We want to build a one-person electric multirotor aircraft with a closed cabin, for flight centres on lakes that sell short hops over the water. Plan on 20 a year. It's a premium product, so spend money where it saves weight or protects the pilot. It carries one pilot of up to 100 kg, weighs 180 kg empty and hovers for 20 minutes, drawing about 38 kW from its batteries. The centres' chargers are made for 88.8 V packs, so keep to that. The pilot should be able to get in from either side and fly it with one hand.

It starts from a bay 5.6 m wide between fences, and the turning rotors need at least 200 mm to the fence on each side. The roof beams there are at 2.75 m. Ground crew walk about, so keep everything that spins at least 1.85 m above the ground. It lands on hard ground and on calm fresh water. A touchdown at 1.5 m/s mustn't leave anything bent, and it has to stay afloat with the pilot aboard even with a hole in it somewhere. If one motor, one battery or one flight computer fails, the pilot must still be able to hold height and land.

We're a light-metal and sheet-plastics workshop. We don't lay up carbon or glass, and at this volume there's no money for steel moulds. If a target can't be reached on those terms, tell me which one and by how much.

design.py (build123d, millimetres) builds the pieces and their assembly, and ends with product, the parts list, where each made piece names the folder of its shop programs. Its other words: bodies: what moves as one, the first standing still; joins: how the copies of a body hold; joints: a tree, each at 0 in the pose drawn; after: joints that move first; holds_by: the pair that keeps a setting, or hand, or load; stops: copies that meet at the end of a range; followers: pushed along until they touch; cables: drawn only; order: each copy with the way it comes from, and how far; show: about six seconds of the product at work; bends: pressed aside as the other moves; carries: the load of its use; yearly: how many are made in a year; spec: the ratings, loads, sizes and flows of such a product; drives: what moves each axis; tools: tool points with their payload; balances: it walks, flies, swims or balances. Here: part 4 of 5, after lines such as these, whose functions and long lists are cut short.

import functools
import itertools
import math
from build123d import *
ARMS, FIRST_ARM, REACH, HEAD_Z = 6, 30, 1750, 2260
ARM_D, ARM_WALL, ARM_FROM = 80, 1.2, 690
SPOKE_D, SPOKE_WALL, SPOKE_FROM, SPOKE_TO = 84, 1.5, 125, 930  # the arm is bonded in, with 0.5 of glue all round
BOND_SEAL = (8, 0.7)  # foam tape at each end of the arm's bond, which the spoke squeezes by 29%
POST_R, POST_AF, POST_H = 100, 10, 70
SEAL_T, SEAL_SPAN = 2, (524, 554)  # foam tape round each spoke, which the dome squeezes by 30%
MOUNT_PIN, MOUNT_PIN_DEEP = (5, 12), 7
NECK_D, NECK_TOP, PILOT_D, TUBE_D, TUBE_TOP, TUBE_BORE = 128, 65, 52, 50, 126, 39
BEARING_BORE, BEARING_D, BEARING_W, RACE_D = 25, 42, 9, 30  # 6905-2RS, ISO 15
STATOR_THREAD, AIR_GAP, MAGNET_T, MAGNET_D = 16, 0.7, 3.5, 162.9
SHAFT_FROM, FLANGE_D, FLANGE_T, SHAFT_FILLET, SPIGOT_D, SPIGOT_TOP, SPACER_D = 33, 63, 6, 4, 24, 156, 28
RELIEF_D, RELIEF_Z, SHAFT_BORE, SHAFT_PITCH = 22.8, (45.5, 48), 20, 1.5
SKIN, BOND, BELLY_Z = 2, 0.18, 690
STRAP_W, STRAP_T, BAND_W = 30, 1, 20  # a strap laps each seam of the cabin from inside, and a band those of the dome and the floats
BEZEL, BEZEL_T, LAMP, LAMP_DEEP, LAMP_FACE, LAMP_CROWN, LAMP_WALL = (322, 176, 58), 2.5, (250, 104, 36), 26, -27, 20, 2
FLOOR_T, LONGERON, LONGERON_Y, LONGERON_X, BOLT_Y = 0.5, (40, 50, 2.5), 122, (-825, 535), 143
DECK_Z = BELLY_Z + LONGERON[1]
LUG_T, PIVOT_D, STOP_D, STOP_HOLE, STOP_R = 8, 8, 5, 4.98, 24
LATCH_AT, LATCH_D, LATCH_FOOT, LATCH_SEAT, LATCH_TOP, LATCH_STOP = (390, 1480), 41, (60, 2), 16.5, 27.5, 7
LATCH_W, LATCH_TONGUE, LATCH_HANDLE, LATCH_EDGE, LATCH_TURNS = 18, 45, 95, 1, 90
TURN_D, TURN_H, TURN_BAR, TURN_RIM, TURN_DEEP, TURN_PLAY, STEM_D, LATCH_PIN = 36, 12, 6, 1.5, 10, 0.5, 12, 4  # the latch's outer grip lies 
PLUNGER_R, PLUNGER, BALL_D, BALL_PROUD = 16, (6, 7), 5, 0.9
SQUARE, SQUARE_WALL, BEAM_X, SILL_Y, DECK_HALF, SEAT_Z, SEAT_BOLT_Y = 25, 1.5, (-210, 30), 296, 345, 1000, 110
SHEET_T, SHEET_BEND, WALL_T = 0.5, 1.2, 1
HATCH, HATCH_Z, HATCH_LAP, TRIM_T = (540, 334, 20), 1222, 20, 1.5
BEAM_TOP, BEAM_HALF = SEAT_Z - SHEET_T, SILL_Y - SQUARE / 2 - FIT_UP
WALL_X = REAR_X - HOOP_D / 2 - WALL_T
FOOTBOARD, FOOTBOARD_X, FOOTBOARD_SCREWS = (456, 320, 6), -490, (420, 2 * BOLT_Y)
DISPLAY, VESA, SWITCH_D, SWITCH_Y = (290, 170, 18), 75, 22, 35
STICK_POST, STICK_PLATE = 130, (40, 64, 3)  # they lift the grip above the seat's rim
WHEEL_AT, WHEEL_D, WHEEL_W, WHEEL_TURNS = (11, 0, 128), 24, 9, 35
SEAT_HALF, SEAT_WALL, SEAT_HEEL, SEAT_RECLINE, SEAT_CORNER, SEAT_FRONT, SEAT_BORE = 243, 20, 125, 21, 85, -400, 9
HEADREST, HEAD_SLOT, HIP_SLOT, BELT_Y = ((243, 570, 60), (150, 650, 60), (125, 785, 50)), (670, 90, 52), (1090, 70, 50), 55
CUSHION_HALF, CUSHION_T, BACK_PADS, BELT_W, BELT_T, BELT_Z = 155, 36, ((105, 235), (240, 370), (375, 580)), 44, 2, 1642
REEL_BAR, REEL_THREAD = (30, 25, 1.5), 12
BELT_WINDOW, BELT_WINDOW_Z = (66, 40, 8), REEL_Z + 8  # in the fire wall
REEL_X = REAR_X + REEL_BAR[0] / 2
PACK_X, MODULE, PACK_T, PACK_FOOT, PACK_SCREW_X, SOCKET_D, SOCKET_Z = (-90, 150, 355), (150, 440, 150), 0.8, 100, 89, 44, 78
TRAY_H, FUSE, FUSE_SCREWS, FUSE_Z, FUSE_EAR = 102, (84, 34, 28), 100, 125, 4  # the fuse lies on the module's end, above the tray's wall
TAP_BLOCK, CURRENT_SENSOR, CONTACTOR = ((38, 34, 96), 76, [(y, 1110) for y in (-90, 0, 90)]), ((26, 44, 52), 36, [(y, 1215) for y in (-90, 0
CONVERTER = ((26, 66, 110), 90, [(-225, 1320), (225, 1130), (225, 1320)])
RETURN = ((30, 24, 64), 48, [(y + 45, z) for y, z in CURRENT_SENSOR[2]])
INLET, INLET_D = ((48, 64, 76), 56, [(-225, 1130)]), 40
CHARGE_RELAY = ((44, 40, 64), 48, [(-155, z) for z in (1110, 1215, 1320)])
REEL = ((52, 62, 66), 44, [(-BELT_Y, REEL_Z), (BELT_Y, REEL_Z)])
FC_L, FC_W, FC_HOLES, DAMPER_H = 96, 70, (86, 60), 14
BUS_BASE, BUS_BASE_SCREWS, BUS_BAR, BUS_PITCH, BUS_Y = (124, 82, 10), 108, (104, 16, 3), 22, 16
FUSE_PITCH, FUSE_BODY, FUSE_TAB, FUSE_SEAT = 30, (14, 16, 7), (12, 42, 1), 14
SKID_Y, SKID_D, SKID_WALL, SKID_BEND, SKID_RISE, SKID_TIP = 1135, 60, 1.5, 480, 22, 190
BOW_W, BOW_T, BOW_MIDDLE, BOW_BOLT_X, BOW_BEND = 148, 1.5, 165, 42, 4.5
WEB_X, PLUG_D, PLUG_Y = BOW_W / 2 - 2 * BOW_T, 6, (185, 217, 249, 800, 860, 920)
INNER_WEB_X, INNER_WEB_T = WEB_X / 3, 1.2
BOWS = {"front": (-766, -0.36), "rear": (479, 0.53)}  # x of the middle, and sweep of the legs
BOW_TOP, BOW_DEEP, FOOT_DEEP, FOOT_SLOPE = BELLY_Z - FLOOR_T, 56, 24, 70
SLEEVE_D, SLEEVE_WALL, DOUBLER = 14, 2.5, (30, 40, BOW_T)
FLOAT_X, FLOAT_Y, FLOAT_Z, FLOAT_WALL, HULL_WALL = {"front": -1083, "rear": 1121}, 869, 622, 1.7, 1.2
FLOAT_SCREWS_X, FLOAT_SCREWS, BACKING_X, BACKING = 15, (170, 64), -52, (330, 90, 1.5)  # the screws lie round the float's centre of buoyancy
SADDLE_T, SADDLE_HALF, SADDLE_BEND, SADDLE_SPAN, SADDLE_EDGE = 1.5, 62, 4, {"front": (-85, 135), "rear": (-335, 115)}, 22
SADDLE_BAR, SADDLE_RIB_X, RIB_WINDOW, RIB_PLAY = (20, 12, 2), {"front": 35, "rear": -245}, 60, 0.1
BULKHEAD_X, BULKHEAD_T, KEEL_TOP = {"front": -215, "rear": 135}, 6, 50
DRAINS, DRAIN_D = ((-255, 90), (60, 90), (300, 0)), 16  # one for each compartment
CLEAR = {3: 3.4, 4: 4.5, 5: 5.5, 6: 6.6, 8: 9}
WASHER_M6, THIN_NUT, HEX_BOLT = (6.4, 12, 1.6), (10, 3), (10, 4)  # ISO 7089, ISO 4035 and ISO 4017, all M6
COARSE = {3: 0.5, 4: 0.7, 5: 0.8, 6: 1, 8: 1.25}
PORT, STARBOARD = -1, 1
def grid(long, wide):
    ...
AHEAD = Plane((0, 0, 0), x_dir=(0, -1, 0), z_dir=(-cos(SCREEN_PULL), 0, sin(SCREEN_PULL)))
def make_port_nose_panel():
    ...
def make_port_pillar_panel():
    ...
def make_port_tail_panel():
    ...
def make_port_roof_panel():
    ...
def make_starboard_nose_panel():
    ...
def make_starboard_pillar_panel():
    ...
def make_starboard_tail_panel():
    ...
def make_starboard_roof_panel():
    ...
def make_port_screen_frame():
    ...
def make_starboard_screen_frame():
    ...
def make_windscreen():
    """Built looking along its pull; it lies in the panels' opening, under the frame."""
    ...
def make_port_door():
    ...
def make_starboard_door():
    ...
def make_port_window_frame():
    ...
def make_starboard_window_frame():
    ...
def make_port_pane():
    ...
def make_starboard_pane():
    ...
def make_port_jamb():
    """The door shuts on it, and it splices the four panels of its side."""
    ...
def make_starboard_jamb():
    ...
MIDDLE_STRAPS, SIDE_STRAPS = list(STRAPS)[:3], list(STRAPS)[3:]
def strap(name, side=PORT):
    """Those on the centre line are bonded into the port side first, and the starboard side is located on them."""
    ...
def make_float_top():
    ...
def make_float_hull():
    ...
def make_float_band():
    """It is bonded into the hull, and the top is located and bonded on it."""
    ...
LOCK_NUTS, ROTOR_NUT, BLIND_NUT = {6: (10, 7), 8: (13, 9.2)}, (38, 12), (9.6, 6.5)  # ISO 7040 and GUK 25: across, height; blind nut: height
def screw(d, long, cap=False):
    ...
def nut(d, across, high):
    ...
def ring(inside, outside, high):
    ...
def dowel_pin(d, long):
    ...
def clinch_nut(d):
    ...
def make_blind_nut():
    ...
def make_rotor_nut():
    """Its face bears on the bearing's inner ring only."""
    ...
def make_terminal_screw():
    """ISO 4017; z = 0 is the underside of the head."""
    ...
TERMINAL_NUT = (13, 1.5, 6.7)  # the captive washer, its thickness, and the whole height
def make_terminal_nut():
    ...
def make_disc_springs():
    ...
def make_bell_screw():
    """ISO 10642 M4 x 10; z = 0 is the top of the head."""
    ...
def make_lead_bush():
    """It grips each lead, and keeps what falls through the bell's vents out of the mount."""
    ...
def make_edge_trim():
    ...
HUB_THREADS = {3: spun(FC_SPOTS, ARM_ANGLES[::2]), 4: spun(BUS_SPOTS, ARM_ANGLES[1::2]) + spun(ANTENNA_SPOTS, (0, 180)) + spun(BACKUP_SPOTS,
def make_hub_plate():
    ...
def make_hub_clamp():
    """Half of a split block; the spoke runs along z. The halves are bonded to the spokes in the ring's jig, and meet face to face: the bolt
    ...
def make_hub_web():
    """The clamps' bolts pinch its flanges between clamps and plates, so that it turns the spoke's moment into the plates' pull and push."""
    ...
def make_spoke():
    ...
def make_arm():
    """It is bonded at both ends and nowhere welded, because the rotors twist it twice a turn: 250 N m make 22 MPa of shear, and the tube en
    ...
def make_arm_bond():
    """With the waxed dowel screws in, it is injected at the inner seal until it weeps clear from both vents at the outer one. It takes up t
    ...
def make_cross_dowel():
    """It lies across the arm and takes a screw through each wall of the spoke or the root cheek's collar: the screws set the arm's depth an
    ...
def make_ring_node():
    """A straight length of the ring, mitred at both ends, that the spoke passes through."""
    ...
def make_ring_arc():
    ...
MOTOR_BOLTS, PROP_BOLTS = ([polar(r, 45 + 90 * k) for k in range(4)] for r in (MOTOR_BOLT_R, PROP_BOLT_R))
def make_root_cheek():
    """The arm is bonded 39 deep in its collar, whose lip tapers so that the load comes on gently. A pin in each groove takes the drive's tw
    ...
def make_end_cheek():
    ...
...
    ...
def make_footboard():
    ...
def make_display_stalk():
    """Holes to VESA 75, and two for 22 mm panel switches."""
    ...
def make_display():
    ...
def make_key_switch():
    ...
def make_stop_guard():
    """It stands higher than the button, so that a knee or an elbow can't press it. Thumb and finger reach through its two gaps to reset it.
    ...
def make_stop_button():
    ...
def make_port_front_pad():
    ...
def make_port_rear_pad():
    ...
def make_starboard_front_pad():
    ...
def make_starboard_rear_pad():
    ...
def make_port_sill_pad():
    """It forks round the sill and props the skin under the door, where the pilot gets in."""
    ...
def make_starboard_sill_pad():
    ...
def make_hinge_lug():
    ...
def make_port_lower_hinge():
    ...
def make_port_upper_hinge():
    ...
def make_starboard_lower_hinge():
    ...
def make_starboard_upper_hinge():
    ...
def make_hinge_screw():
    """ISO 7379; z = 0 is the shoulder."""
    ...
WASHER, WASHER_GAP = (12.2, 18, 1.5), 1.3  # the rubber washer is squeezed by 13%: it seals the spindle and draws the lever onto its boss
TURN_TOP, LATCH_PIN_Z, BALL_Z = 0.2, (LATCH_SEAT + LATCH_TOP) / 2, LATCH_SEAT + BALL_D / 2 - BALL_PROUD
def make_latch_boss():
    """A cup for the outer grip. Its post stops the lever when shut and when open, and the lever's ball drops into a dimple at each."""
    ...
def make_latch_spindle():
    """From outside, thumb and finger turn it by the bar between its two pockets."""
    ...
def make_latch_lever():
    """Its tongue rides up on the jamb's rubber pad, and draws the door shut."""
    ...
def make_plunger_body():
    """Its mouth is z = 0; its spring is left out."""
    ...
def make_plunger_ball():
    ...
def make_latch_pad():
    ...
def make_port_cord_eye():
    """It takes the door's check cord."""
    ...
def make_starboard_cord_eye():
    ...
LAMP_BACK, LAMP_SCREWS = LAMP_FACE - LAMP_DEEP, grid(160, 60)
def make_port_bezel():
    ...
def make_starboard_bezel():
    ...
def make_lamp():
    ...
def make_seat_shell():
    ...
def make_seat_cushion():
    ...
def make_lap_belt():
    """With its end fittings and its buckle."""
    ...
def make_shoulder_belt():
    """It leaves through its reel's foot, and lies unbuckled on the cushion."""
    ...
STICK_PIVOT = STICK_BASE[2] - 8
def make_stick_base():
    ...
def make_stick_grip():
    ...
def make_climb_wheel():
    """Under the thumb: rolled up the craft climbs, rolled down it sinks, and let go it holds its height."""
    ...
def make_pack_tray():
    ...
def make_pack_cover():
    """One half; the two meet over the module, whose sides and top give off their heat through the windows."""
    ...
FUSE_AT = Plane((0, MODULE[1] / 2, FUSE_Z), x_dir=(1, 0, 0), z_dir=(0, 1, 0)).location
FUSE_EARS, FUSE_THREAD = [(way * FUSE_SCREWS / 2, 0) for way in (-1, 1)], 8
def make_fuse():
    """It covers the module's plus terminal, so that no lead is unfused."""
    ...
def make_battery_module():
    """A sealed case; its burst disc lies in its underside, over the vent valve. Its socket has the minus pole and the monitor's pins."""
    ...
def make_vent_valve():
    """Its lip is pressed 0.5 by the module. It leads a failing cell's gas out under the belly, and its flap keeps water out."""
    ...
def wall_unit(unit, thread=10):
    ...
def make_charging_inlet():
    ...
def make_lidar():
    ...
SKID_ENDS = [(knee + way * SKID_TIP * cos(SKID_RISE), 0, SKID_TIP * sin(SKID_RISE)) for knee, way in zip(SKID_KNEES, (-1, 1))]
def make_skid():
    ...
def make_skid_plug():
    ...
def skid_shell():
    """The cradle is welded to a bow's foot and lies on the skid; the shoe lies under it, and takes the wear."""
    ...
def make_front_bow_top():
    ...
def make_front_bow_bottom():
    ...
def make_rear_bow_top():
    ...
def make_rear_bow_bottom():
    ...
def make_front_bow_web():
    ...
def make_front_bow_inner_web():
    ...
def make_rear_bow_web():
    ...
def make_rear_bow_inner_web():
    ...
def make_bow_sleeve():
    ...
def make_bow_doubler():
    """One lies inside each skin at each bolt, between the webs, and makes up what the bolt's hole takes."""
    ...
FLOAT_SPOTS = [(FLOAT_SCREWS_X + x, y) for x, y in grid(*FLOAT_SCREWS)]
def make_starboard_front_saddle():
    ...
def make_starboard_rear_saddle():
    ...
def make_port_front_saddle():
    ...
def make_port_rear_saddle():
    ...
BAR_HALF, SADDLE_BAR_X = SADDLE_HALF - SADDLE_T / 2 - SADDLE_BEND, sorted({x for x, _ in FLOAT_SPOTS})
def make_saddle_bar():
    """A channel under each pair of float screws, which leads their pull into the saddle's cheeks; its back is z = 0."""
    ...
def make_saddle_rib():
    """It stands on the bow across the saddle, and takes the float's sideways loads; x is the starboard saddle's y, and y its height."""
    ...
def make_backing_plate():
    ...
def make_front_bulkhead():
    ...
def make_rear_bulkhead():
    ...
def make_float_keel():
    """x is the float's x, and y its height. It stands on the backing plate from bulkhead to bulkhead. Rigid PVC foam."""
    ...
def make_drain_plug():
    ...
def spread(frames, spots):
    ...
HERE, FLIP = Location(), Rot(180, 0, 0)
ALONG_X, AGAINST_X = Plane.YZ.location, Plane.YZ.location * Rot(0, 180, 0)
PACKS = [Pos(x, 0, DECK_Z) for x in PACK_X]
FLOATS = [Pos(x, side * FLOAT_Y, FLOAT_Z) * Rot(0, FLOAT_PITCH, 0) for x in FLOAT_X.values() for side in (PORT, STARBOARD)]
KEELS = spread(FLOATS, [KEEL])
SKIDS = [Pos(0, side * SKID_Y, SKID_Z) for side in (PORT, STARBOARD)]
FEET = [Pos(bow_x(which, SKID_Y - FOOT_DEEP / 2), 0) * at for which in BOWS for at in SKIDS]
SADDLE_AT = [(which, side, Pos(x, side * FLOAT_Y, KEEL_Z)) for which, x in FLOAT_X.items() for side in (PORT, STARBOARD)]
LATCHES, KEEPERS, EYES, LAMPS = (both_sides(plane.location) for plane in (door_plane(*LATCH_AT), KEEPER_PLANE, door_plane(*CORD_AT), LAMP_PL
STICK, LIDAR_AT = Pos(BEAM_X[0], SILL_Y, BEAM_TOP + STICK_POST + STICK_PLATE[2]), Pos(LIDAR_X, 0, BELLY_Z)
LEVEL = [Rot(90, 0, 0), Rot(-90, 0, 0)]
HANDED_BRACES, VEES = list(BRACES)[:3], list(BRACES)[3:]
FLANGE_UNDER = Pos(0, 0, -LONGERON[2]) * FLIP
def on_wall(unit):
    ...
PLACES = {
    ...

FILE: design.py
    "Plunger body": spread(LATCHES, [(-PLUNGER_R, 0, LATCH_SEAT + 0.1)]), "Plunger ball": spread(LATCHES, [(-PLUNGER_R, 0, BALL_Z)]), "Latch pad": spread(KEEPERS, [FLIP]),
    "Port cord eye": EYES[:1], "Starboard cord eye": EYES[1:], "Port bezel": LAMPS[:1], "Starboard bezel": LAMPS[1:], "Lamp": LAMPS, "Lamp screw": spread(LAMPS, [Pos(*spot, LAMP_BACK - LAMP_WALL) * FLIP for spot in LAMP_SCREWS]), "Windscreen": [AHEAD.location],

    "Footboard": [Pos(FOOTBOARD_X, 0, DECK_Z)], "Footboard screw": [Pos(*spot, DECK_Z + FOOTBOARD[2]) for spot in FOOTBOARD_SPOTS], "Footboard nut": [Pos(*spot, DECK_Z) * FLANGE_UNDER for spot in FOOTBOARD_SPOTS],
    "Lip screw": [Pos(WALL_X - SHEET_T, y, z) * AGAINST_X for y, z in LIP_SPOTS], "Hatch screw": [Pos(WALL_X - WALL_T, y, z) * AGAINST_X for y, z in HATCH_SPOTS],
    "Wall nut": [Pos(WALL_X + WALL_T, y, z) * ALONG_X for y, z in LIP_SPOTS + HATCH_SPOTS],
    "Seat bolt": [Pos(*spot, SEAT_Z + SEAT_WALL - SEAT_BORE) for spot in SEAT_BOLTS], "Stick screw": spread([STICK], [Pos(*spot, -STICK_PLATE[2]) * FLIP for spot in STICK_SPOTS]),
    "Beam boss": [Pos(*spot, BEAM_TOP - SQUARE_WALL - BOSS_LONG) for spot in SEAT_BOLTS + ANCHORS], "Anchor bolt": [Pos(*spot, SEAT_Z + BELT_T) for spot in ANCHORS],
    "Shoulder belt": [Pos(0, y) for y in (-BELT_Y, BELT_Y)], "Stick base": [STICK], "Stick grip": [STICK * Pos(0, 0, STICK_PIVOT)], "Climb wheel": [STICK * Pos(0, 0, STICK_PIVOT) * Pos(*WHEEL_AT) * LEVEL[0]],
    "Pack tray": PACKS, "Pack cover": spread(PACKS, [HERE, Rot(0, 0, 180)]), "Battery module": spread(PACKS, [(0, 0, PACK_T)]),
    "Pack bolt": spread(PACKS, [(*spot, 2 * PACK_T) for spot in PACK_BOLTS]), "Pack nut": spread(PACKS, [Pos(*spot) * FLANGE_UNDER for spot in PACK_BOLTS]),
    "Fuse": spread(PACKS, [Pos(0, 0, PACK_T) * FUSE_AT]), "Fuse screw": spread(PACKS, [Pos(0, 0, PACK_T) * FUSE_AT * Pos(*spot, FUSE_EAR) for spot in FUSE_EARS]), "Charge relay": on_wall(CHARGE_RELAY),
    "Tap block": on_wall(TAP_BLOCK), "Current sensor": on_wall(CURRENT_SENSOR), "Contactor": on_wall(CONTACTOR), "Converter": on_wall(CONVERTER), "Return terminal": on_wall(RETURN), "Charging inlet": on_wall(INLET),
    "Belt reel": [Pos(REEL_X, y, z) * ALONG_X for y, z in REEL[2]], "Reel screw": [Pos(REEL_X - REEL_BAR[0], y, z) * AGAINST_X for y, z in REEL_SCREWS],
    "Panel screw": [Pos(WALL_X - WALL_T, y, z) * AGAINST_X for y, z in PANEL_SCREWS], "Lidar": [LIDAR_AT], "Lidar screw": spread([LIDAR_AT], [Pos(*spot, -FLOOR_T) * FLIP for spot in LIDAR_SPOTS]),
    "Skid cradle": FEET, "Skid shoe": spread(FEET, [FLIP]), "Skid": SKIDS, "Skid plug": spread(SKIDS, [Pos(*end) * Rot(0, way * (90 - SKID_RISE), 0) for end, way in zip(SKID_ENDS, (-1, 1))]),
    **{f"{which} bow {name}": [Pos(way * x, 0) for way in (-1, 1)] for which in ("Front", "Rear") for name, x in (("web", WEB_X), ("inner web", INNER_WEB_X))},
    "Bow doubler": [Pos(*spot, z) for bolts in (BOW_BOLTS[:4], BOW_BOLTS[4:]) for z in (BOW_TOP - BOW_T - DOUBLER[2], BOW_TOP - BOW_DEEP + BOW_T) for spot in bolts],
    "Bow sleeve": [Pos(*spot, BOW_TOP - BOW_DEEP + BOW_T + DOUBLER[2]) for spot in BOW_BOLTS], "Bow bolt": [Pos(*spot, BOW_TOP - BOW_DEEP) * FLIP for spot in BOW_BOLTS], "Bow nut": [Pos(*spot, BELLY_Z + LONGERON[2]) for spot in BOW_BOLTS],
    **{f"{'Port' if side == PORT else 'Starboard'} {which} saddle": [at] for which, side, at in SADDLE_AT}, "Saddle bar": [at * Pos(x, 0, -SADDLE_T) for _, _, at in SADDLE_AT for x in SADDLE_BAR_X],
    "Saddle rib": [at * Plane((SADDLE_RIB_X[which] - side * SADDLE_T / 2, 0, 0), x_dir=(0, side, 0), z_dir=(side, 0, 0)).location for which, side, at in SADDLE_AT],
    "Float top": FLOATS, "Float hull": FLOATS, "Float band": FLOATS, "Float keel": spread(FLOATS, [Pos(0, BULKHEAD_T / 2) * LEVEL[0]]), "Drain plug": spread(KEELS, DRAINS),
    **{f"{which.title()} bulkhead": spread(FLOATS, [Pos(x, 0) * ALONG_X]) for which, x in BULKHEAD_X.items()},
    "Backing plate": spread(KEELS, [(BACKING_X, 0, HULL_WALL)]), "Blind nut": spread(KEELS, [(*spot, HULL_WALL + BACKING[2]) for spot in FLOAT_SPOTS]),
    "Float screw": spread(KEELS, [Pos(*spot, -SADDLE_T - SADDLE_BAR[2]) * FLIP for spot in FLOAT_SPOTS]),
}

if __name__ == "__main__":
    assembly = Compound(children=[
        *[at * piece for piece in [make_hub_plate()] for at in PLACES["Hub plate"]],  # Hub plate
        *[at * piece for piece in [make_hub_clamp()] for at in PLACES["Hub clamp"]],  # Hub clamp
        *[at * piece for piece in [make_hub_web()] for at in PLACES["Hub web"]],  # Hub web
        *[at * piece for piece in [clinch_nut(3)] for at in PLACES["Hub nut M3"]],  # Hub nut M3
        *[at * piece for piece in [clinch_nut(4)] for at in PLACES["Hub nut M4"]],  # Hub nut M4
        *[at * piece for piece in [clinch_nut(5)] for at in PLACES["Hub nut M5"]],  # Hub nut M5
        *[at * piece for piece in [screw(6, 130, cap=True)] for at in PLACES["Clamp bolt"]],  # Clamp bolt
        *[at * piece for piece in [nut(6, *LOCK_NUTS[6])] for at in PLACES["Clamp nut"]],  # Clamp nut
        *[at * piece for piece in [ring(*WASHER_M6)] for at in PLACES["Head washer"]],  # Head washer
        *[at * piece for piece in [ring(*WASHER_M6)] for at in PLACES["Nut washer"]],  # Nut washer
        *[at * piece for piece in [screw(6, 130, cap=True)] for at in PLACES["Roof bolt"]],  # Roof bolt
        *[at * piece for piece in [clinch_nut(6)] for at in PLACES["Roof nut"]],  # Roof nut
        *[at * piece for piece in [make_spoke()] for at in PLACES["Spoke"]],  # Spoke
        *[at * piece for piece in [make_edge_trim()] for at in PLACES["Edge trim"]],  # Edge trim
        *[at * piece for piece in [ring(SPOKE_D, SPOKE_D + 2 * SEAL_T, SEAL_SPAN[1] - SEAL_SPAN[0])] for at in PLACES["Spoke seal"]],  # Spoke seal
        *[at * piece for piece in [make_arm()] for at in PLACES["Arm"]],  # Arm
        *[at * piece for piece in [make_arm_bond()] for at in PLACES["Arm bond"]],  # Arm bond
        *[at * piece for piece in [ring(ARM_D, ARM_D + 2 * BOND_SEAL[1], BOND_SEAL[0])] for at in PLACES["Bond seal"]],  # Bond seal
        *[at * piece for piece in [make_ring_node()] for at in PLACES["Ring node"]],  # Ring node
        *[at * piece for piece in [make_ring_arc()] for at in PLACES["Ring arc"]],  # Ring arc
        *[at * piece for piece in [make_cross_dowel()] for at in PLACES["Cross dowel"]],  # Cross dowel
        *[at * piece for piece in [screw(6, 16)] for at in PLACES["Dowel screw"]],  # Dowel screw
        *[at * piece for piece in [make_root_cheek()] for at in PLACES["Root cheek"]],  # Root cheek
        *[at * piece for piece in [make_end_cheek()] for at in PLACES["End cheek"]],  # End cheek
        *[at * piece for piece in [screw(4, 18)] for at in PLACES["Root screw"]],  # Root screw
        *[at * piece for piece in [screw(4, 16)] for at in PLACES["End screw"]],  # End screw
        *[at * piece for piece in [make_motor_plate()] for at in PLACES["Motor plate"]],  # Motor plate
        *[at * piece for piece in [make_heat_sink()] for at in PLACES["Heat sink"]],  # Heat sink
        *[at * piece for piece in [make_wing_seal()] for at in PLACES["Wing seal"]],  # Wing seal
        *[at * piece for piece in [screw(4, 16)] for at in PLACES["Sink screw"]],  # Sink screw
        *[at * piece for piece in [make_stator_carrier()] for at in PLACES["Stator carrier"]],  # Stator carrier
        *[at * piece for piece in [make_stator_core()] for at in PLACES["Stator core"]],  # Stator core
        *[at * piece for piece in [make_stator_winding()] for at in PLACES["Stator winding"]],  # Stator winding
        *[at * piece for piece in [screw(5, 35, cap=True)] for at in PLACES["Motor screw"]],  # Motor screw
        *[at * piece for piece in [dowel_pin(*MOUNT_PIN)] for at in PLACES["Mount pin"]],  # Mount pin
        *[at * piece for piece in [make_lead_bush()] for at in PLACES["Lead bush"]],  # Lead bush
        *[at * piece for piece in [make_thermal_pad()] for at in PLACES["Thermal pad"]],  # Thermal pad
        *[at * piece for piece in [make_motor_controller()] for at in PLACES["Motor controller"]],  # Motor controller
        *[at * piece for piece in [screw(3, 10)] for at in PLACES["Controller screw"]],  # Controller screw
        *[at * piece for piece in [ring(RACE_D + 0.6, BEARING_D, BEARING_W)] for at in PLACES["Bearing outer ring"]],  # Bearing outer ring
        *[at * piece for piece in [ring(BEARING_BORE, RACE_D, BEARING_W)] for at in PLACES["Bearing inner ring"]],  # Bearing inner ring
        *[at * piece for piece in [make_bearing_spacer()] for at in PLACES["Bearing spacer"]],  # Bearing spacer
        *[at * piece for piece in [make_rotor_nut()] for at in PLACES["Rotor nut"]],  # Rotor nut
        *[at * piece for piece in [make_rotor_shaft()] for at in PLACES["Rotor shaft"]],  # Rotor shaft
        *[at * piece for piece in [make_shoulder_ring()] for at in PLACES["Shoulder ring"]],  # Shoulder ring
        *[at * piece for piece in [make_bell()] for at in PLACES["Bell"]],  # Bell
        *[at * piece for piece in [make_bell_screw()] for at in PLACES["Bell screw"]],  # Bell screw
        *[at * piece for piece in [make_magnet_ring()] for at in PLACES["Magnet ring"]],  # Magnet ring
        *[at * piece for piece in [make_upper_propeller()] for at in PLACES["Upper propeller"]],  # Upper propeller
        *[at * piece for piece in [make_lower_propeller()] for at in PLACES["Lower propeller"]],  # Lower propeller
        *[at * piece for piece in [make_drive_bush()] for at in PLACES["Drive bush"]],  # Drive bush
        *[at * piece for piece in [make_propeller_cap()] for at in PLACES["Propeller cap"]],  # Propeller cap
        *[at * piece for piece in [make_disc_springs()] for at in PLACES["Disc springs"]],  # Disc springs
        *[at * piece for piece in [screw(6, 45)] for at in PLACES["Propeller screw"]],  # Propeller screw
        *[at * piece for piece in [make_dome()] for at in PLACES["Dome"]],  # Dome
        *[at * piece for piece in [make_bowl()] for at in PLACES["Bowl"]],  # Bowl
        *[at * piece for piece in [make_dome_band()] for at in PLACES["Dome band"]],  # Dome band
        *[at * piece for piece in [make_lid_gasket()] for at in PLACES["Lid gasket"]],  # Lid gasket
        *[at * piece for piece in [make_lid()] for at in PLACES["Lid"]],  # Lid
        *[at * piece for piece in [pillar(5, POST_AF, POST_H, 6)] for at in PLACES["Lid post"]],  # Lid post
        *[at * piece for piece in [screw(5, 10)] for at in PLACES["Lid screw"]],  # Lid screw
        *[at * piece for piece in [make_flight_computer()] for at in PLACES["Flight computer"]],  # Flight computer
        *[at * piece for piece in [pillar(3, 8, DAMPER_H)] for at in PLACES["Damper"]],  # Damper
        *[at * piece for piece in [screw(3, 6)] for at in PLACES["Computer screw"]],  # Computer screw
        *[at * piece for piece in [make_bus_base()] for at in PLACES["Bus base"]],  # Bus base
        *[at * piece for piece in [make_bus_insulator()] for at in PLACES["Bus insulator"]],  # Bus insulator
        *[at * piece for piece in [screw(4, 16)] for at in PLACES["Bus base screw"]],  # Bus base screw
        *[at * piece for piece in [make_bus_bar()] for at in PLACES["Bus bar"]],  # Bus bar
        *[at * piece for piece in [make_branch_fuse()] for at in PLACES["Branch fuse"]],  # Branch fuse
        *[at * piece for piece in [ring(CLEAR[6], FUSE_SEAT, BUS_BAR[2])] for at in PLACES["Fuse seat"]],  # Fuse seat
        *[at * piece for piece in [make_terminal_screw()] for at in PLACES["Terminal screw"]],  # Terminal screw
        *[at * piece for piece in [nut(6, *THIN_NUT)] for at in PLACES["Stud nut"]],  # Stud nut
        *[at * piece for piece in [make_terminal_nut()] for at in PLACES["Terminal nut"]],  # Terminal nut
        *[at * piece for piece in [make_antenna()] for at in PLACES["Antenna"]],  # Antenna
        *[at * piece for piece in [screw(4, 10)] for at in PLACES["Antenna screw"]],  # Antenna screw
        *[at * piece for piece in [make_backup_battery()] for at in PLACES["Backup battery"]],  # Backup battery
        *[at * piece for piece in [screw(4, 10)] for at in PLACES["Backup screw"]],  # Backup screw
        make_port_nose_panel(),  # Port nose panel-1
        make_port_pillar_panel(),  # Port pillar panel-1
        make_port_tail_panel(),  # Port tail panel-1
        make_port_roof_panel(),  # Port roof panel-1
        make_port_screen_frame(),  # Port screen frame-1
        make_port_jamb(),  # Port jamb-1
        strap("belly", PORT),  # Port belly strap-1
        strap("roof", PORT),  # Port roof strap-1
        strap("pillar", PORT),  # Port pillar strap-1
        strap("waist", PORT),  # Port waist strap-1
        make_port_door(),  # Port door-1
        make_port_pane(),  # Port pane-1
        make_port_window_frame(),  # Port window frame-1
        *[at * piece for piece in [make_port_cord_eye()] for at in PLACES["Port cord eye"]],  # Port cord eye
        *[at * piece for piece in [make_port_bezel()] for at in PLACES["Port bezel"]],  # Port bezel
        *[at * piece for piece in [make_port_lower_hinge()] for at in PLACES["Port lower hinge"]],  # Port lower hinge
        *[at * piece for piece in [make_port_upper_hinge()] for at in PLACES["Port upper hinge"]],  # Port upper hinge
        *[at * piece for piece in [make_port_front_pad()] for at in PLACES["Port front pad"]],  # Port front pad
        *[at * piece for piece in [make_port_rear_pad()] for at in PLACES["Port rear pad"]],  # Port rear pad
        *[at * piece for piece in [make_port_longeron()] for at in PLACES["Port longeron"]],  # Port longeron
        *[at * piece for piece in [make_port_sill()] for at in PLACES["Port sill"]],  # Port sill
        *[at * piece for piece in [make_port_sill_pad()] for at in PLACES["Port sill pad"]],  # Port sill pad
        *[at * piece for piece in [make_port_roof_rail()] for at in PLACES["Port roof rail"]],  # Port roof rail
        *[at * piece for piece in [make_port_front_knee()] for at in PLACES["Port front knee"]],  # Port front knee
        *[at * piece for piece in [make_port_rear_knee()] for at in PLACES["Port rear knee"]],  # Port rear knee
        *[at * piece for piece in [make_port_front_saddle()] for at in PLACES["Port front saddle"]],  # Port front saddle
        *[at * piece for piece in [make_port_rear_saddle()] for at in PLACES["Port rear saddle"]],  # Port rear saddle
        make_starboard_nose_panel(),  # Starboard nose panel-1
        make_starboard_pillar_panel(),  # Starboard pillar panel-1
        make_starboard_tail_panel(),  # Starboard tail panel-1
        make_starboard_roof_panel(),  # Starboard roof panel-1
        make_starboard_screen_frame(),  # Starboard screen frame-1
        make_starboard_jamb(),  # Starboard jamb-1
        strap("belly", STARBOARD),  # Starboard belly strap-1
        strap("roof", STARBOARD),  # Starboard roof strap-1
        strap("pillar", STARBOARD),  # Starboard pillar strap-1
        strap("waist", STARBOARD),  # Starboard waist strap-1
        make_starboard_door(),  # Starboard door-1
        make_starboard_pane(),  # Starboard pane-1
        make_starboard_window_frame(),  # Starboard window frame-1
        *[at * piece for piece in [make_starboard_cord_eye()] for at in PLACES["Starboard cord eye"]],  # Starboard cord eye
        *[at * piece for piece in [make_starboard_bezel()] for at in PLACES["Starboard bezel"]],  # Starboard bezel
        *[at * piece for piece in [make_starboard_lower_hinge()] for at in PLACES["Starboard lower hinge"]],  # Starboard lower hinge
        *[at * piece for piece in [make_starboard_upper_hinge()] for at in PLACES["Starboard upper hinge"]],  # Starboard upper hinge
        *[at * piece for piece in [make_starboard_front_pad()] for at in PLACES["Starboard front pad"]],  # Starboard front pad
        *[at * piece for piece in [make_starboard_rear_pad()] for at in PLACES["Starboard rear pad"]],  # Starboard rear pad
        *[at * piece for piece in [make_starboard_longeron()] for at in PLACES["Starboard longeron"]],  # Starboard longeron
        *[at * piece for piece in [make_starboard_sill()] for at in PLACES["Starboard sill"]],  # Starboard sill
        *[at * piece for piece in [make_starboard_sill_pad()] for at in PLACES["Starboard sill pad"]],  # Starboard sill pad
        *[at * piece for piece in [make_starboard_roof_rail()] for at in PLACES["Starboard roof rail"]],  # Starboard roof rail
        *[at * piece for piece in [make_starboard_front_knee()] for at in PLACES["Starboard front knee"]],  # Starboard front knee
        *[at * piece for piece in [make_starboard_rear_knee()] for at in PLACES["Starboard rear knee"]],  # Starboard rear knee
        *[at * piece for piece in [make_starboard_front_saddle()] for at in PLACES["Starboard front saddle"]],  # Starboard front saddle
        *[at * piece for piece in [make_starboard_rear_saddle()] for at in PLACES["Starboard rear saddle"]],  # Starboard rear saddle
        *[at * piece for piece in [make_windscreen()] for at in PLACES["Windscreen"]],  # Windscreen
        strap("nose"),  # Nose strap-1
        strap("brow"),  # Brow strap-1
        strap("tail"),  # Tail strap-1
        *[at * piece for piece in [make_lamp()] for at in PLACES["Lamp"]],  # Lamp
        *[at * piece for piece in [screw(4, 10)] for at in PLACES["Lamp screw"]],  # Lamp screw
        *[at * piece for piece in [make_hinge_lug()] for at in PLACES["Hinge lug"]],  # Hinge lug
        *[at * piece for piece in [make_hinge_screw()] for at in PLACES["Hinge screw"]],  # Hinge screw
        *[at * piece for piece in [dowel_pin(STOP_D, 20)] for at in PLACES["Stop pin"]],  # Stop pin
        *[at * piece for piece in [make_latch_boss()] for at in PLACES["Latch boss"]],  # Latch boss
        *[at * piece for piece in [make_latch_lever()] for at in PLACES["Latch lever"]],  # Latch lever
        *[at * piece for piece in [make_latch_spindle()] for at in PLACES["Latch spindle"]],  # Latch spindle
        *[at * piece for piece in [ring(*WASHER)] for at in PLACES["Friction washer"]],  # Friction washer
        *[at * piece for piece in [dowel_pin(LATCH_PIN, LATCH_W)] for at in PLACES["Latch pin"]],  # Latch pin
        *[at * piece for piece in [make_plunger_body()] for at in PLACES["Plunger body"]],  # Plunger body
        *[at * piece for piece in [make_plunger_ball()] for at in PLACES["Plunger ball"]],  # Plunger ball
        *[at * piece for piece in [make_latch_pad()] for at in PLACES["Latch pad"]],  # Latch pad
        *[at * piece for piece in [make_floor_pan()] for at in PLACES["Floor pan"]],  # Floor pan
        make_front_hoop(),  # Front hoop-1
        make_rear_hoop(),  # Rear hoop-1
        *[at * piece for piece in [make_hoop_foot()] for at in PLACES["Hoop foot"]],  # Hoop foot
        *[at * piece for piece in [make_seat_post()] for at in PLACES["Seat post"]],  # Seat post
        *[at * piece for piece in [make_seat_beam()] for at in PLACES["Seat beam"]],  # Seat beam
        *[at * piece for piece in [make_front_vee()] for at in PLACES["Front vee"]],  # Front vee
        *[at * piece for piece in [make_rear_vee()] for at in PLACES["Rear vee"]],  # Rear vee
        *[at * piece for piece in [make_reel_bar()] for at in PLACES["Reel bar"]],  # Reel bar
        *[at * piece for piece in [make_stick_post()] for at in PLACES["Stick post"]],  # Stick post
        *[at * piece for piece in [make_stick_plate()] for at in PLACES["Stick plate"]],  # Stick plate
        *[at * piece for piece in [make_beam_boss()] for at in PLACES["Beam boss"]],  # Beam boss
        *[at * piece for piece in [make_crossbar()] for at in PLACES["Crossbar"]],  # Crossbar
        *[at * piece for piece in [make_display_stalk()] for at in PLACES["Display stalk"]],  # Display stalk
        *[at * piece for piece in [make_firewall()] for at in PLACES["Firewall"]],  # Firewall
        *[at * piece for piece in [wall_trim(HATCH)] for at in PLACES["Hatch trim"]],  # Hatch trim
        *[at * piece for piece in [wall_trim(BELT_WINDOW)] for at in PLACES["Belt trim"]],  # Belt trim
        make_deck(),  # Deck-1
        *[at * piece for piece in [make_equipment_panel()] for at in PLACES["Equipment panel"]],  # Equipment panel
        *[at * piece for piece in [screw(5, 8)] for at in PLACES["Lip screw"]],  # Lip screw
        *[at * piece for piece in [screw(5, 8)] for at in PLACES["Hatch screw"]],  # Hatch screw
        *[at * piece for piece in [clinch_nut(5)] for at in PLACES["Wall nut"]],  # Wall nut
        *[at * piece for piece in [make_footboard()] for at in PLACES["Footboard"]],  # Footboard
        *[at * piece for piece in [screw(5, 12)] for at in PLACES["Footboard screw"]],  # Footboard screw
        *[at * piece for piece in [clinch_nut(5)] for at in PLACES["Footboard nut"]],  # Footboard nut
        *[at * piece for piece in [make_display()] for at in PLACES["Display"]],  # Display
        *[at * piece for piece in [screw(4, 12)] for at in PLACES["Display screw"]],  # Display screw
        *[at * piece for piece in [make_key_switch()] for at in PLACES["Key switch"]],  # Key switch
        *[at * piece for piece in [make_stop_button()] for at in PLACES["Stop button"]],  # Stop button
        *[at * piece for piece in [make_stop_guard()] for at in PLACES["Stop guard"]],  # Stop guard
        *[at * piece for piece in [nut(SWITCH_D, 27, 5)] for at in PLACES["Switch nut"]],  # Switch nut
        make_seat_shell(),  # Seat shell-1
        make_seat_cushion(),  # Seat cushion-1
        *[at * piece for piece in [screw(8, 30, cap=True)] for at in PLACES["Seat bolt"]],  # Seat bolt
        make_lap_belt(),  # Lap belt-1
        *[at * piece for piece in [screw(8, 20, cap=True)] for at in PLACES["Anchor bolt"]],  # Anchor bolt
        *[at * piece for piece in [make_shoulder_belt()] for at in PLACES["Shoulder belt"]],  # Shoulder belt
        *[at * piece for piece in [make_stick_base()] for at in PLACES["Stick base"]],  # Stick base
        *[at * piece for piece in [make_stick_grip()] for at in PLACES["Stick grip"]],  # Stick grip
        *[at * piece for piece in [make_climb_wheel()] for at in PLACES["Climb wheel"]],  # Climb wheel
        *[at * piece for piece in [screw(5, 12, cap=True)] for at in PLACES["Stick screw"]],  # Stick screw
        *[at * piece for piece in [make_pack_tray()] for at in PLACES["Pack tray"]],  # Pack tray
        *[at * piece for piece in [make_pack_cover()] for at in PLACES["Pack cover"]],  # Pack cover
        *[at * piece for piece in [make_battery_module()] for at in PLACES["Battery module"]],  # Battery module
        *[at * piece for piece in [make_vent_valve()] for at in PLACES["Vent valve"]],  # Vent valve
        *[at * piece for piece in [screw(6, 10, cap=True)] for at in PLACES["Pack bolt"]],  # Pack bolt
        *[at * piece for piece in [clinch_nut(6)] for at in PLACES["Pack nut"]],  # Pack nut
        *[at * piece for piece in [make_fuse()] for at in PLACES["Fuse"]],  # Fuse
        *[at * piece for piece in [screw(4, 10)] for at in PLACES["Fuse screw"]],  # Fuse screw
        *[at * piece for piece in [wall_unit(TAP_BLOCK)] for at in PLACES["Tap block"]],  # Tap block
        *[at * piece for piece in [wall_unit(CHARGE_RELAY)] for at in PLACES["Charge relay"]],  # Charge relay
        *[at * piece for piece in [wall_unit(CURRENT_SENSOR)] for at in PLACES["Current sensor"]],  # Current sensor
        *[at * piece for piece in [wall_unit(CONTACTOR)] for at in PLACES["Contactor"]],  # Contactor
        *[at * piece for piece in [wall_unit(CONVERTER)] for at in PLACES["Converter"]],  # Converter
        *[at * piece for piece in [wall_unit(RETURN)] for at in PLACES["Return terminal"]],  # Return terminal
        *[at * piece for piece in [wall_unit(REEL, REEL_THREAD)] for at in PLACES["Belt reel"]],  # Belt reel
        *[at * piece for piece in [make_charging_inlet()] for at in PLACES["Charging inlet"]],  # Charging inlet
        *[at * piece for piece in [screw(4, 10)] for at in PLACES["Panel screw"]],  # Panel screw
        *[at * piece for piece in [screw(4, 40, cap=True)] for at in PLACES["Reel screw"]],  # Reel screw
        *[at * piece for piece in [make_lidar()] for at in PLACES["Lidar"]],  # Lidar
        *[at * piece for piece in [screw(3, 8)] for at in PLACES["Lidar screw"]],  # Lidar screw
        *[at * piece for piece in [make_skid()] for at in PLACES["Skid"]],  # Skid
        *[at * piece for piece in [make_skid_plug()] for at in PLACES["Skid plug"]],  # Skid plug
        *[at * piece for piece in [skid_shell()] for at in PLACES["Skid cradle"]],  # Skid cradle
        *[at * piece for piece in [skid_shell()] for at in PLACES["Skid shoe"]],  # Skid shoe
        make_front_bow_top(),  # Front bow top-1
        make_front_bow_bottom(),  # Front bow bottom-1
        *[at * piece for piece in [make_front_bow_web()] for at in PLACES["Front bow web"]],  # Front bow web
        *[at * piece for piece in [make_front_bow_inner_web()] for at in PLACES["Front bow inner web"]],  # Front bow inner web
        make_rear_bow_top(),  # Rear bow top-1
        make_rear_bow_bottom(),  # Rear bow bottom-1
        *[at * piece for piece in [make_rear_bow_web()] for at in PLACES["Rear bow web"]],  # Rear bow web
        *[at * piece for piece in [make_rear_bow_inner_web()] for at in PLACES["Rear bow inner web"]],  # Rear bow inner web
        *[at * piece for piece in [make_bow_sleeve()] for at in PLACES["Bow sleeve"]],  # Bow sleeve
        *[at * piece for piece in [make_bow_doubler()] for at in PLACES["Bow doubler"]],  # Bow doubler
        *[at * piece for piece in [screw(8, 70, cap=True)] for at in PLACES["Bow bolt"]],  # Bow bolt
        *[at * piece for piece in [nut(8, *LOCK_NUTS[8])] for at in PLACES["Bow nut"]],  # Bow nut
        *[at * piece for piece in [make_float_top()] for at in PLACES["Float top"]],  # Float top
        *[at * piece for piece in [make_float_hull()] for at in PLACES["Float hull"]],  # Float hull
        *[at * piece for piece in [make_float_band()] for at in PLACES["Float band"]],  # Float band
        *[at * piece for piece in [make_front_bulkhead()] for at in PLACES["Front bulkhead"]],  # Front bulkhead
        *[at * piece for piece in [make_rear_bulkhead()] for at in PLACES["Rear bulkhead"]],  # Rear bulkhead
        *[at * piece for piece in [make_float_keel()] for at in PLACES["Float keel"]],  # Float keel
        *[at * piece for piece in [make_drain_plug()] for at in PLACES["Drain plug"]],  # Drain plug
        *[at * piece for piece in [make_backing_plate()] for at in PLACES["Backing plate"]],  # Backing plate

        *[at * piece for piece in [make_blind_nut()] for at in PLACES["Blind nut"]],  # Blind nut
        *[at * piece for piece in [make_saddle_bar()] for at in PLACES["Saddle bar"]],  # Saddle bar
        *[at * piece for piece in [make_saddle_rib()] for at in PLACES["Saddle rib"]],  # Saddle rib
        *[at * piece for piece in [screw(5, 12)] for at in PLACES["Float screw"]],  # Float screw
    ])


# ================================================================ the product
AL, SHEET_AL, WHITE, BLACK, SILVER, DARK = "aluminium 6061-T6", "aluminium 5052-H32", "white paint", "black paint", "#a9abae paint", "#2b2b2c plastic"
SIDES = ("Port", "Starboard")


def made(material, finish, *names, **more):
    return {name: {"folder": name.lower().replace(" ", "_"), "material": material, "finish": finish, **more} for name in names}


def handed(*names):
    return [f"{side} {name}" for side in SIDES for name in names]


def standard(size, *names, **more):
    return {name: {"bought": size, **more} for name in names}


def bought(what, finish, material, grams, threads=(), **more):
    return {"bought": what, "finish": finish, "material": material, "grams": grams, **({"threads": list(threads)} if threads else {}), **more}


def threads(d, spots, start, end, male=False, pitch=None):
    return [{"male": male, "d": d, "pitch": pitch or COARSE[d], "from": [x, y, start], "to": [x, y, end]} for x, y in spots]


def wall_threads(unit, deep=10):
    return threads(4, [(-unit[1] / 2, 0), (unit[1] / 2, 0)], 0, deep)


AXIS = [(0, 0)]
STATOR = "frameless outrunner motor, 148 x 28 stator with Hall sensors and 42-pole magnet ring, 100 V, 25 N m rated, 41 N m and 92 A at peak"
BEARING, BALL_PLUNGER = "deep groove ball bearing 6905-2RS C3, 25 x 42 x 9", "press-in spring plunger 6 x 7 with ball, 7 to 13 N"
SHOULDER_BELT = "shoulder belt of 44 mm webbing on its inertia reel"
SEAT, SIDE_STICK = "composite bucket seat with four sunk holes for M8", "four-axis Hall side stick with thumb wheel, spring centred, three separate 5 V channels"
STRAP = "ASA strip {} x 1, cut to length"
STRAP_NAMES = [*(f"{name.title()} strap" for name in MIDDLE_STRAPS), *handed(*(f"{name} strap" for name in SIDE_STRAPS))]
PIECES = {
    **made(AL, "aluminium", "Hub plate", "Hub clamp", "Cross dowel", "Bearing spacer", "Shoulder ring", "Drive bush", "Backing plate"), **made(SHEET_AL, "aluminium", "Hub web"),
    **made(AL, SILVER, "Spoke", "Arm", "Ring node", "Ring arc"), **made(AL, "#d4d5d6 paint", "Root cheek", "End cheek", "Motor plate", "Latch spindle"),
    **made(AL, BLACK, "Stator carrier", "Bell", "Propeller cap"), **made("aluminium 6063-T6", BLACK, "Heat sink"),
    **made("alloy steel 42CrMo4", "zinc steel", "Rotor shaft", threads=threads(BEARING_BORE, AXIS, SHAFT_FROM, RELIEF_Z[0], True, SHAFT_PITCH)),
    **made("spruce", BLACK, "Upper propeller", "Lower propeller"), **made("silicone", "grey plastic", "Thermal pad"), **made("FR4", "green plastic", "Motor controller", "Flight computer"),
    **made("ASA", "white plastic", "Dome", "Bowl", "Lid", "Float top", "Float hull"), **made("foam", "black rubber", "Lid gasket", "Front bulkhead", "Rear bulkhead", "Float keel"),
    **made("ASA", "white plastic", *handed("nose panel", "pillar panel", "tail panel", "roof panel"), inside=DARK), **made("ASA", "#d4d5d6 plastic", *handed("door")), **made("ASA", "#a0a1a3 plastic", *handed("window frame")), **made("ASA", DARK, *handed("jamb")),
    **made("ASA", "#77787a plastic", *handed("screen frame")), **made("PC", "dark grey clear", "Windscreen", *handed("pane")), **made("PA12", "#77787a paint", *handed("bezel")),
    **made("PA12", "black plastic", *handed("lower hinge", "upper hinge", "front pad", "rear pad", "sill pad", "cord eye"), "Latch boss"), **made("acetal (POM)", "black plastic", "Latch lever"),
    **made("phenolic laminate", "brown plastic", "Bus base"), **made("PC", "black plastic", "Bus insulator"), **made("copper", "copper", "Bus bar"), **made("plywood", BLACK, "Footboard"),
    **made(AL, BLACK, *handed("longeron", "sill", *HANDED_BRACES), "Front hoop", "Rear hoop", "Front vee", "Rear vee", "Hoop foot", "Seat post", "Seat beam", "Beam boss", "Reel bar", "Stick post", "Stick plate", "Crossbar", "Display stalk", "Hinge lug"),
    **made(AL, BLACK, "Firewall"), **made(SHEET_AL, BLACK, "Equipment panel", "Deck", "Pack tray", "Pack cover"), **made(SHEET_AL, WHITE, "Floor pan"), **made(AL, WHITE, *handed("front saddle", "rear saddle"), "Saddle bar", "Saddle rib"),
    **made(AL, WHITE, "Skid", "Skid cradle", "Skid shoe", "Bow sleeve", "Bow doubler", *[f"{which} bow {part}" for which in ("Front", "Rear") for part in ("top", "bottom", "web", "inner web")]), **made("ASA", "white plastic", "Skid plug"),
    **standard("ISO4762 M6x130", "Clamp bolt", "Roof bolt"), **standard("ISO7089 M6", "Head washer", "Nut washer"), **standard("ISO7380 M6x16", "Dowel screw", finish="zinc steel"), **standard("ISO7380 M4x18", "Root screw"),
    **standard("ISO7380 M4x16", "End screw", "Sink screw", "Bus base screw"), **standard("ISO2338 5x12", "Mount pin"), **standard("ISO4762 M5x35", "Motor screw"), **standard("ISO7380 M3x10", "Controller screw"),
    **standard("ISO7380 M6x45", "Propeller screw", finish="blackened steel"), **standard("ISO7380 M5x10", "Lid screw", finish=WHITE), **standard("ISO7380 M5x12", "Float screw", finish=WHITE), **standard("ISO7380 M3x6", "Computer screw"),
    **standard("ISO4017 M6x25", "Terminal screw"), **standard("ISO4035 M6", "Stud nut"), **standard("ISO10642 M4x10", "Bell screw"), **standard("ISO7380 M5x8", "Lip screw", "Hatch screw"), **standard("ISO7380 M4x10", "Antenna screw", "Backup screw", "Lamp screw", "Fuse screw"), **standard("ISO7380 M4x12", "Display screw"), **standard("ISO2338 4x18", "Latch pin"), **standard("FOOT 10x3", "Latch pad"),
    **standard("ISO7380 M5x12", "Footboard screw"), **standard("ISO4762 M8x30", "Seat bolt"), **standard("ISO4762 M8x20", "Anchor bolt"), **standard("ISO4762 M5x12", "Stick screw"),
    **standard("ISO4762 M6x10", "Pack bolt"), **standard("ISO7380 M4x10", "Panel screw", finish="blackened steel"), **standard("ISO4762 M4x40", "Reel screw", finish="blackened steel"), **standard("ISO7380 M3x8", "Lidar screw"), **standard("ISO4762 M8x70", "Bow bolt", finish="zinc steel"),
    **standard("ISO7040 M6", "Clamp nut"), **standard("ISO7040 M8", "Bow nut"), **{f"Hub nut M{d}": {"bought": f"CLINCH M{d}"} for d in HUB_THREADS},
    "Bearing outer ring": bought(BEARING, "steel", "bearing steel 100Cr6", 28), "Bearing inner ring": bought(BEARING, "steel", "bearing steel 100Cr6", 14),
    **standard("CLINCH M5", "Wall nut", "Footboard nut"), **standard("CLINCH M6", "Pack nut", "Roof nut"), **standard("ISO2338 5x20", "Stop pin"),
    "Rotor nut": bought("self-locking shaft nut GUK 25 x 1.5", "zinc steel", "steel", 45, threads(BEARING_BORE, AXIS, 0, ROTOR_NUT[1], pitch=SHAFT_PITCH)),
    "Disc springs": bought("pair of conical spring washers DIN 6796 M6", "blackened steel", "spring steel", 2.9),
    "Terminal nut": bought("nut M6 with captive conical spring washer", "zinc steel", "steel", 3.5, threads(6, AXIS, 0, TERMINAL_NUT[2])),
    "Plunger body": bought(BALL_PLUNGER, "stainless steel", "stainless steel 303", 0.6), "Plunger ball": bought(BALL_PLUNGER, "stainless steel", "stainless steel 420", 0.5),
    "Bond seal": bought("self-adhesive closed-cell foam tape 8 x 0.7", "grey rubber", "foam", 0.5), "Belt trim": bought("rubber edge trim, cut to length", "black rubber", "rubber EPDM", 3),
    "Blind nut": bought("self-clinching blind nut M5, sealed", "stainless steel", "stainless steel 304", 3, threads(5, AXIS, -0.9, BLIND_NUT[1])),
    "Lead bush": bought("push-in sealing bush for four leads, for a 22 mm hole", "black rubber", "rubber EPDM", 8), "Edge trim": bought("rubber edge trim, cut to length", "black rubber", "rubber EPDM", 6),
    "Spoke seal": bought("self-adhesive closed-cell foam tape 30 x 2", "white plastic", "foam", 1), "Wing seal": bought("self-adhesive closed-cell foam tape 4 x 2", "black rubber", "foam", 0.1),
    "Hatch trim": bought("rubber edge trim, cut to length", "black rubber", "rubber EPDM", 25), "Vent valve": bought("push-in vent duct 24 mm with non-return flap", "black rubber", "silicone", 12),
    **{name: {"bought": STRAP.format(STRAP_W), "finish": DARK, "material": "ASA", "flexible": True} for name in STRAP_NAMES},
    **{name: {"bought": STRAP.format(BAND_W), "finish": "white plastic", "material": "ASA", "flexible": True} for name in ("Dome band", "Float band")},
    "Branch fuse": bought("bolt-down fuse 80 A 125 V DC, M6 at 30 mm", "black plastic", "copper", 8), "Fuse seat": bought("copper spacer washer 6.6 x 14 x 3", "copper", "copper", 3),
    "Arm bond": bought("two-part structural polyurethane bonding resin, 28 ml from a 50 ml cartridge", "grey plastic", "resin", 33), "Stop guard": bought("slotted guard collar for a 22 mm stop button", "yellow plastic", "PA6", 14),
    "Stator core": bought(STATOR, "steel", "electrical steel M270-35A", 1040, threads(5, MOTOR_BOLTS, NECK_TOP, NECK_TOP + STATOR_THREAD)),
    "Stator winding": bought(STATOR, "copper", "copper", 480), "Magnet ring": bought(STATOR, "steel", "steel", 680),
    "Lid post": bought("hexagon spacer M5 x 70, male and female", "aluminium", "aluminium", 10, threads(5, AXIS, 0, -6, True) + threads(5, AXIS, POST_H, POST_H - 11)),
    "Damper": bought("anti-vibration mount M3, 8 x 14, male and female", "black rubber", "steel", 2, threads(3, AXIS, 0, -6, True) + threads(3, AXIS, DAMPER_H, DAMPER_H - 6.6)),
    "Antenna": bought("GNSS receiver with helix antenna and barometer, 5 V 0.4 W", "black plastic", "ABS", 30),
    "Lamp": bought("LED landing lamp 12 V 18 W", "#eef4ff plastic", "PC", 320, threads(4, LAMP_SCREWS, LAMP_BACK, LAMP_BACK + 10)),
    "Hinge screw": bought("shoulder screw ISO 7379, 8 x 20, M6", "blackened steel", "steel", 16, threads(6, AXIS, 0, -11, True)),
    "Display": bought("flight display 12 inch, 12 V 12 W, VESA 75", "black plastic", "ABS", 700, threads(4, grid(VESA, VESA), 0, 10)),
    "Key switch": bought("key switch 22 mm, off, on and armed, four separate decks, 12 V 6 A", "black plastic", "PA6", 80, threads(SWITCH_D, AXIS, 0, -40, True, 1)),
    "Stop button": bought("latching stop button 22 mm, three separate break contacts, 12 V 6 A", "red plastic", "PA6", 55, threads(SWITCH_D, AXIS, 0, -40, True, 1)),
    "Switch nut": bought("panel nut M22 x 1", "black plastic", "PA6", 2, threads(SWITCH_D, AXIS, 0, 5, pitch=1)),
    "Seat shell": bought(SEAT, "#6b3a22 plastic", "PA6-GF30", 3400), "Seat cushion": bought("upholstered seat cushion", "#56291a plastic", "foam", 600),
    "Lap belt": bought("lap belt with end fittings and switched rotary buckle", "black plastic", "fabric", 380), "Shoulder belt": bought(SHOULDER_BELT, "black plastic", "fabric", 70),
    "Belt reel": bought(SHOULDER_BELT, "black plastic", "PA6", 230, wall_threads(REEL, REEL_THREAD)),
    "Stick base": bought(SIDE_STICK, "black plastic", "PA6", 260, threads(5, STICK_SPOTS, 0, 12)), "Stick grip": bought(SIDE_STICK, "black plastic", "PA6", 110), "Climb wheel": bought(SIDE_STICK, "grey plastic", "PA6", 5),
    "Battery module": bought("lithium battery module 24S 88.8 V 36 Ah, 370 A for seconds, sealed to IP67, with burst disc, protection monitor with charge-permit contact, thermistors and keyed socket", "blue plastic", "PC", 15750,
                             [{"male": False, "d": 4, "pitch": COARSE[4], "from": [x, MODULE[1] / 2, FUSE_Z], "to": [x, MODULE[1] / 2 - FUSE_THREAD, FUSE_Z]} for x, _ in FUSE_EARS]),
    "Fuse": bought("fuse 315 A 125 V DC in its covered holder, bolted on the module's plus terminal", "black plastic", "PA6", 150),
    "Tap block": bought("insulated terminal block 400 A with cover, and taps fused at 40 A and 3 A", "black plastic", "PA6", 80, wall_threads(TAP_BLOCK)),
    "Charge relay": bought("sealed DC relay 40 A 125 V, normally open, coil 12 V 2 W", "black plastic", "PA6", 90, wall_threads(CHARGE_RELAY)),
    "Current sensor": bought("Hall current sensor 400 A, 5 V", "blue plastic", "PA6", 60, wall_threads(CURRENT_SENSOR)),
    "Contactor": bought("sealed DC contactor 350 A 120 V with precharge relay, coil 12 V 2 W", "black plastic", "PA6", 380, wall_threads(CONTACTOR)),
    "Return terminal": bought("insulated terminal block 400 A with cover", "black plastic", "PA6", 60, wall_threads(RETURN)),
    "Charging inlet": bought("capped charging inlet, three pairs of 125 V 40 A with interlock and 12 V pilot pins", "black plastic", "PA6", 140, wall_threads(INLET)),
    "Converter": bought("isolated converter 60-110 V to 12 V 100 W, with remote on/off and fused outputs", "aluminium", "aluminium", 200, wall_threads(CONVERTER)),
    "Backup battery": bought("LiFePO4 backup battery 12.8 V 2.5 Ah with protection, thermistor, charger, remote on/off and three fused outputs", "blue plastic", "ABS", 340),
    "Friction washer": bought("EPDM washer 12.2 x 18 x 1.5", "black rubber", "rubber EPDM", 0.3),
    "Lidar": bought("lidar altimeter 5 V 0.7 W, sealed", "black plastic", "ABS", 60, threads(3, LIDAR_SPOTS, 0, 10)), "Drain plug": bought("push-in drain plug 16 mm", "white plastic", "rubber EPDM", 3),
}


def copies(name, k=0, of=1):
    """The copies of a piece that belong to the k-th of so many like units."""
    each = len(PLACES.get(name, [HERE])) // of
    return [f"{name}-{k * each + i + 1}" for i in range(each)]


def one(name, k=0):
    return f"{name}-{k + 1}"


def point(at, *local):
    return [round(c, 2) for c in (at * Pos(*local)).position]


def heading(at, *local):
    return [round(c, 5) + 0 for c in ((at * Pos(*local)).position - at.position).normalized()]


def put(what, way=None, travel=60, at=HERE):
    return {"put": [what] if isinstance(what, str) else what, **({"from": heading(at, *way), "travel": travel} if way else {})}


def thread_in(what, *moves):
    return {"put": [what] if isinstance(what, str) else what, "path": [[round(c, 2) for c in move] for move in moves]}


def group(name, *steps):
    return {"group": name, "steps": list(steps)}


ABOVE, BELOW, AFT, FORE, ABEAM = (0, 0, 1), (0, 0, -1), (1, 0, 0), (-1, 0, 0), ((0, -1, 0), (0, 1, 0))
UNITS = 2 * ARMS
ROTOR_NAMES = [f"{level} rotor {k + 1}" for level in ("upper", "lower") for k in range(ARMS)]
PROPELLERS = copies("Upper propeller") + copies("Lower propeller")
SKIN_PANELS = ("nose panel", "pillar panel", "tail panel", "roof panel")
PANEL_COPIES = [copy for name in ("Tap block", "Charge relay", "Current sensor", "Contactor", "Converter", "Return terminal", "Charging inlet") for copy in copies(name)]
HUB_NUTS = [copy for d in HUB_THREADS for copy in copies(f"Hub nut M{d}")]
SADDLES = [one(f"{side} {which} saddle") for which in BOWS for side in SIDES]

BODIES = {"frame": [one("Floor pan")], "stick": [one("Stick grip")], "climb wheel": [one("Climb wheel")]}
for k, name in enumerate(ROTOR_NAMES):
    BODIES[name] = [PROPELLERS[k], *(copy for piece in ("Rotor shaft", "Shoulder ring", "Rotor nut", "Bearing spacer", "Bearing inner ring", "Bell", "Bell screw", "Magnet ring", "Drive bush", "Propeller cap", "Disc springs", "Propeller screw") for copy in copies(piece, k, UNITS))]
for k, side in enumerate(SIDES):
    BODIES[f"{side.lower()} door"] = [*(one(f"{side} {name}") for name in ("door", "pane", "window frame", "cord eye", "lower hinge", "upper hinge")), one("Latch boss", k)]
    BODIES[f"{side.lower()} latch"] = [one(name, k) for name in ("Latch lever", "Latch spindle", "Latch pin", "Friction washer", "Plunger body")]
    BODIES[f"{side.lower()} detent"] = [one("Plunger ball", k)]

# Welds are TIG. Glue is toughened structural epoxy on clamps, dowels, root cheeks, skids and drive bushes, retaining compound under the magnet rings, and two-part polyurethane elsewhere. Each screw without a lock nut has a locking patch.
JOINS = [[one("Dome"), one("Bowl"), "glue"], [one("Lid gasket"), one("Dome"), "glue"], [one("Display stalk"), one("Crossbar"), "weld"], [one("Crossbar"), one("Front hoop"), "weld"], [one("Firewall"), one("Rear hoop"), "weld"]]
JOINS += [[one(a), one(b), "weld"] for a, b in (("Reel bar", "Rear hoop"), ("Stick post", "Starboard sill"), ("Stick plate", "Stick post"))] + [[trim, one("Firewall"), "glue"] for trim in (one("Hatch trim"), *copies("Belt trim"))]
JOINS += [[vee, one(f"{which} hoop"), "weld"] for which in ("Front", "Rear") for vee in copies(f"{which} vee")] + [[valve, one("Floor pan"), "snap"] for valve in copies("Vent valve")]
JOINS += [[one("Seat cushion"), one("Seat shell"), "glue"]]  # hook-and-loop tape, so that it peels off the seat's bolts
JOINS += [[clinch, one("Hub plate", 1), "press"] for clinch in HUB_NUTS] + [[clinch, one("Firewall"), "press"] for clinch in copies("Wall nut")]
JOINS += [[clinch, one("Port longeron" if at.position.Y < 0 else "Starboard longeron"), "press"] for name in ("Pack nut", "Footboard nut") for clinch, at in zip(copies(name), PLACES[name])]
for k in range(ARMS):
    JOINS += [[one(name, k), one("Spoke", k), "glue"] for name in ("Edge trim", "Spoke seal", "Arm bond")] + [[one("Arm", k), one("Arm bond", k), "glue"]] + [[one("Dome band", k), one(half), "glue"] for half in ("Bowl", "Dome")]
    JOINS += [[clamp, one("Spoke", k), "glue"] for level in (0, ARMS) for clamp in copies("Hub clamp", level + k, UNITS)]
    JOINS += [[one("Ring node", k), other, "weld"] for other in (one("Spoke", k), one("Ring arc", k), one("Ring arc", (k - 1) % ARMS))] + [[one("Root cheek", k), one("Arm", k), "glue"]]
    JOINS += [[copy, one("Arm", k), "glue"] for name in ("Cross dowel", "Bond seal") for copy in copies(name, k, ARMS)]
for k in range(UNITS):
    JOINS += [[one("Magnet ring", k), one("Bell", k), "glue"], [one("Lead bush", k), one("Stator carrier", k), "snap"]] + [[race, one(seat, k), "press"] for name, seat in (("Bearing outer ring", "Stator carrier"), ("Bearing inner ring", "Rotor shaft")) for race in copies(name, k, UNITS)]
    JOINS += [[bush, PROPELLERS[k], "glue"] for bush in copies("Drive bush", k, UNITS)] + [[seal, one("Heat sink", k), "glue"] for seal in copies("Wing seal", k, UNITS)] + [[one("Mount pin", k), one("Motor plate", k), "press"]]
for k, side in enumerate(SIDES):
    nose, pillar_panel, tail, roof, jamb, frame, door, longeron, sill = (one(f"{side} {name}") for name in (*SKIN_PANELS, "jamb", "screen frame", "door", "longeron", "sill"))
    LAPS = {"Nose": [nose], "Brow": [pillar_panel], "Tail": [tail, roof], f"{side} belly": [nose, tail], f"{side} roof": [pillar_panel, roof], f"{side} pillar": [nose, pillar_panel], f"{side} waist": [tail, roof]}
    JOINS += [[one(f"{name} strap"), lapped, "glue"] for name, panels in LAPS.items() for lapped in panels] + [[one(f"{side} sill pad"), other, "glue"] for other in (nose, sill)]
    JOINS += [[tube, one(f"{which} hoop"), "weld"] for which in ("Front", "Rear") for tube in (sill, one(f"{side} roof rail"), one(f"{side} {which.lower()} knee"))]
    JOINS += [[sill, other, "weld"] for other in (*copies("Seat beam"), one(f"{side} front knee"), one(f"{side} rear knee"), one("Beam boss", len(SEAT_BOLTS) + k))]
    JOINS += [[*pair, "glue"] for pair in [*((jamb, panel_copy) for panel_copy in (nose, pillar_panel, tail, roof)), (nose, pillar_panel), (nose, tail), (pillar_panel, roof), (tail, roof), (frame, nose), (frame, pillar_panel), (frame, one("Windscreen")),
                                           (nose, one("Floor pan")), (tail, one("Floor pan")), (pillar_panel, one("Bowl")), (roof, one("Bowl")), (nose, one(f"{side} bezel")), (longeron, one("Floor pan")), (door, one("Latch boss", k)),
                                           (one(f"{side} pane"), one(f"{side} cord eye")),
                                           *((door, one(f"{side} {name}")) for name in ("pane", "window frame", "lower hinge", "upper hinge")),
                                           *((one(f"{side} front pad"), other) for other in (nose, one("Front hoop"))), *((one(f"{side} rear pad"), other) for other in (tail, one("Rear hoop")))]]
    JOINS += [[one("Latch pad", k), jamb, "glue"], [one("Latch pin", k), one("Latch spindle", k), "press"], [one("Plunger body", k), one("Latch lever", k), "press"]]
    JOINS += [[longeron, other, "weld"] for other in (one("Front hoop"), one("Rear hoop"), one("Seat post", k), one("Seat post", k + 2))] + [[plug, one("Skid", k), "glue"] for plug in copies("Skid plug", k, 2)]
JOINS += [[one(name, k), one("Seat beam", k // 2), "weld"] for name in ("Beam boss", "Seat post") for k in range(len(SEAT_BOLTS))]
JOINS += [[one(f"Port {name}"), one(f"Starboard {name}"), "glue"] for name in SKIN_PANELS]
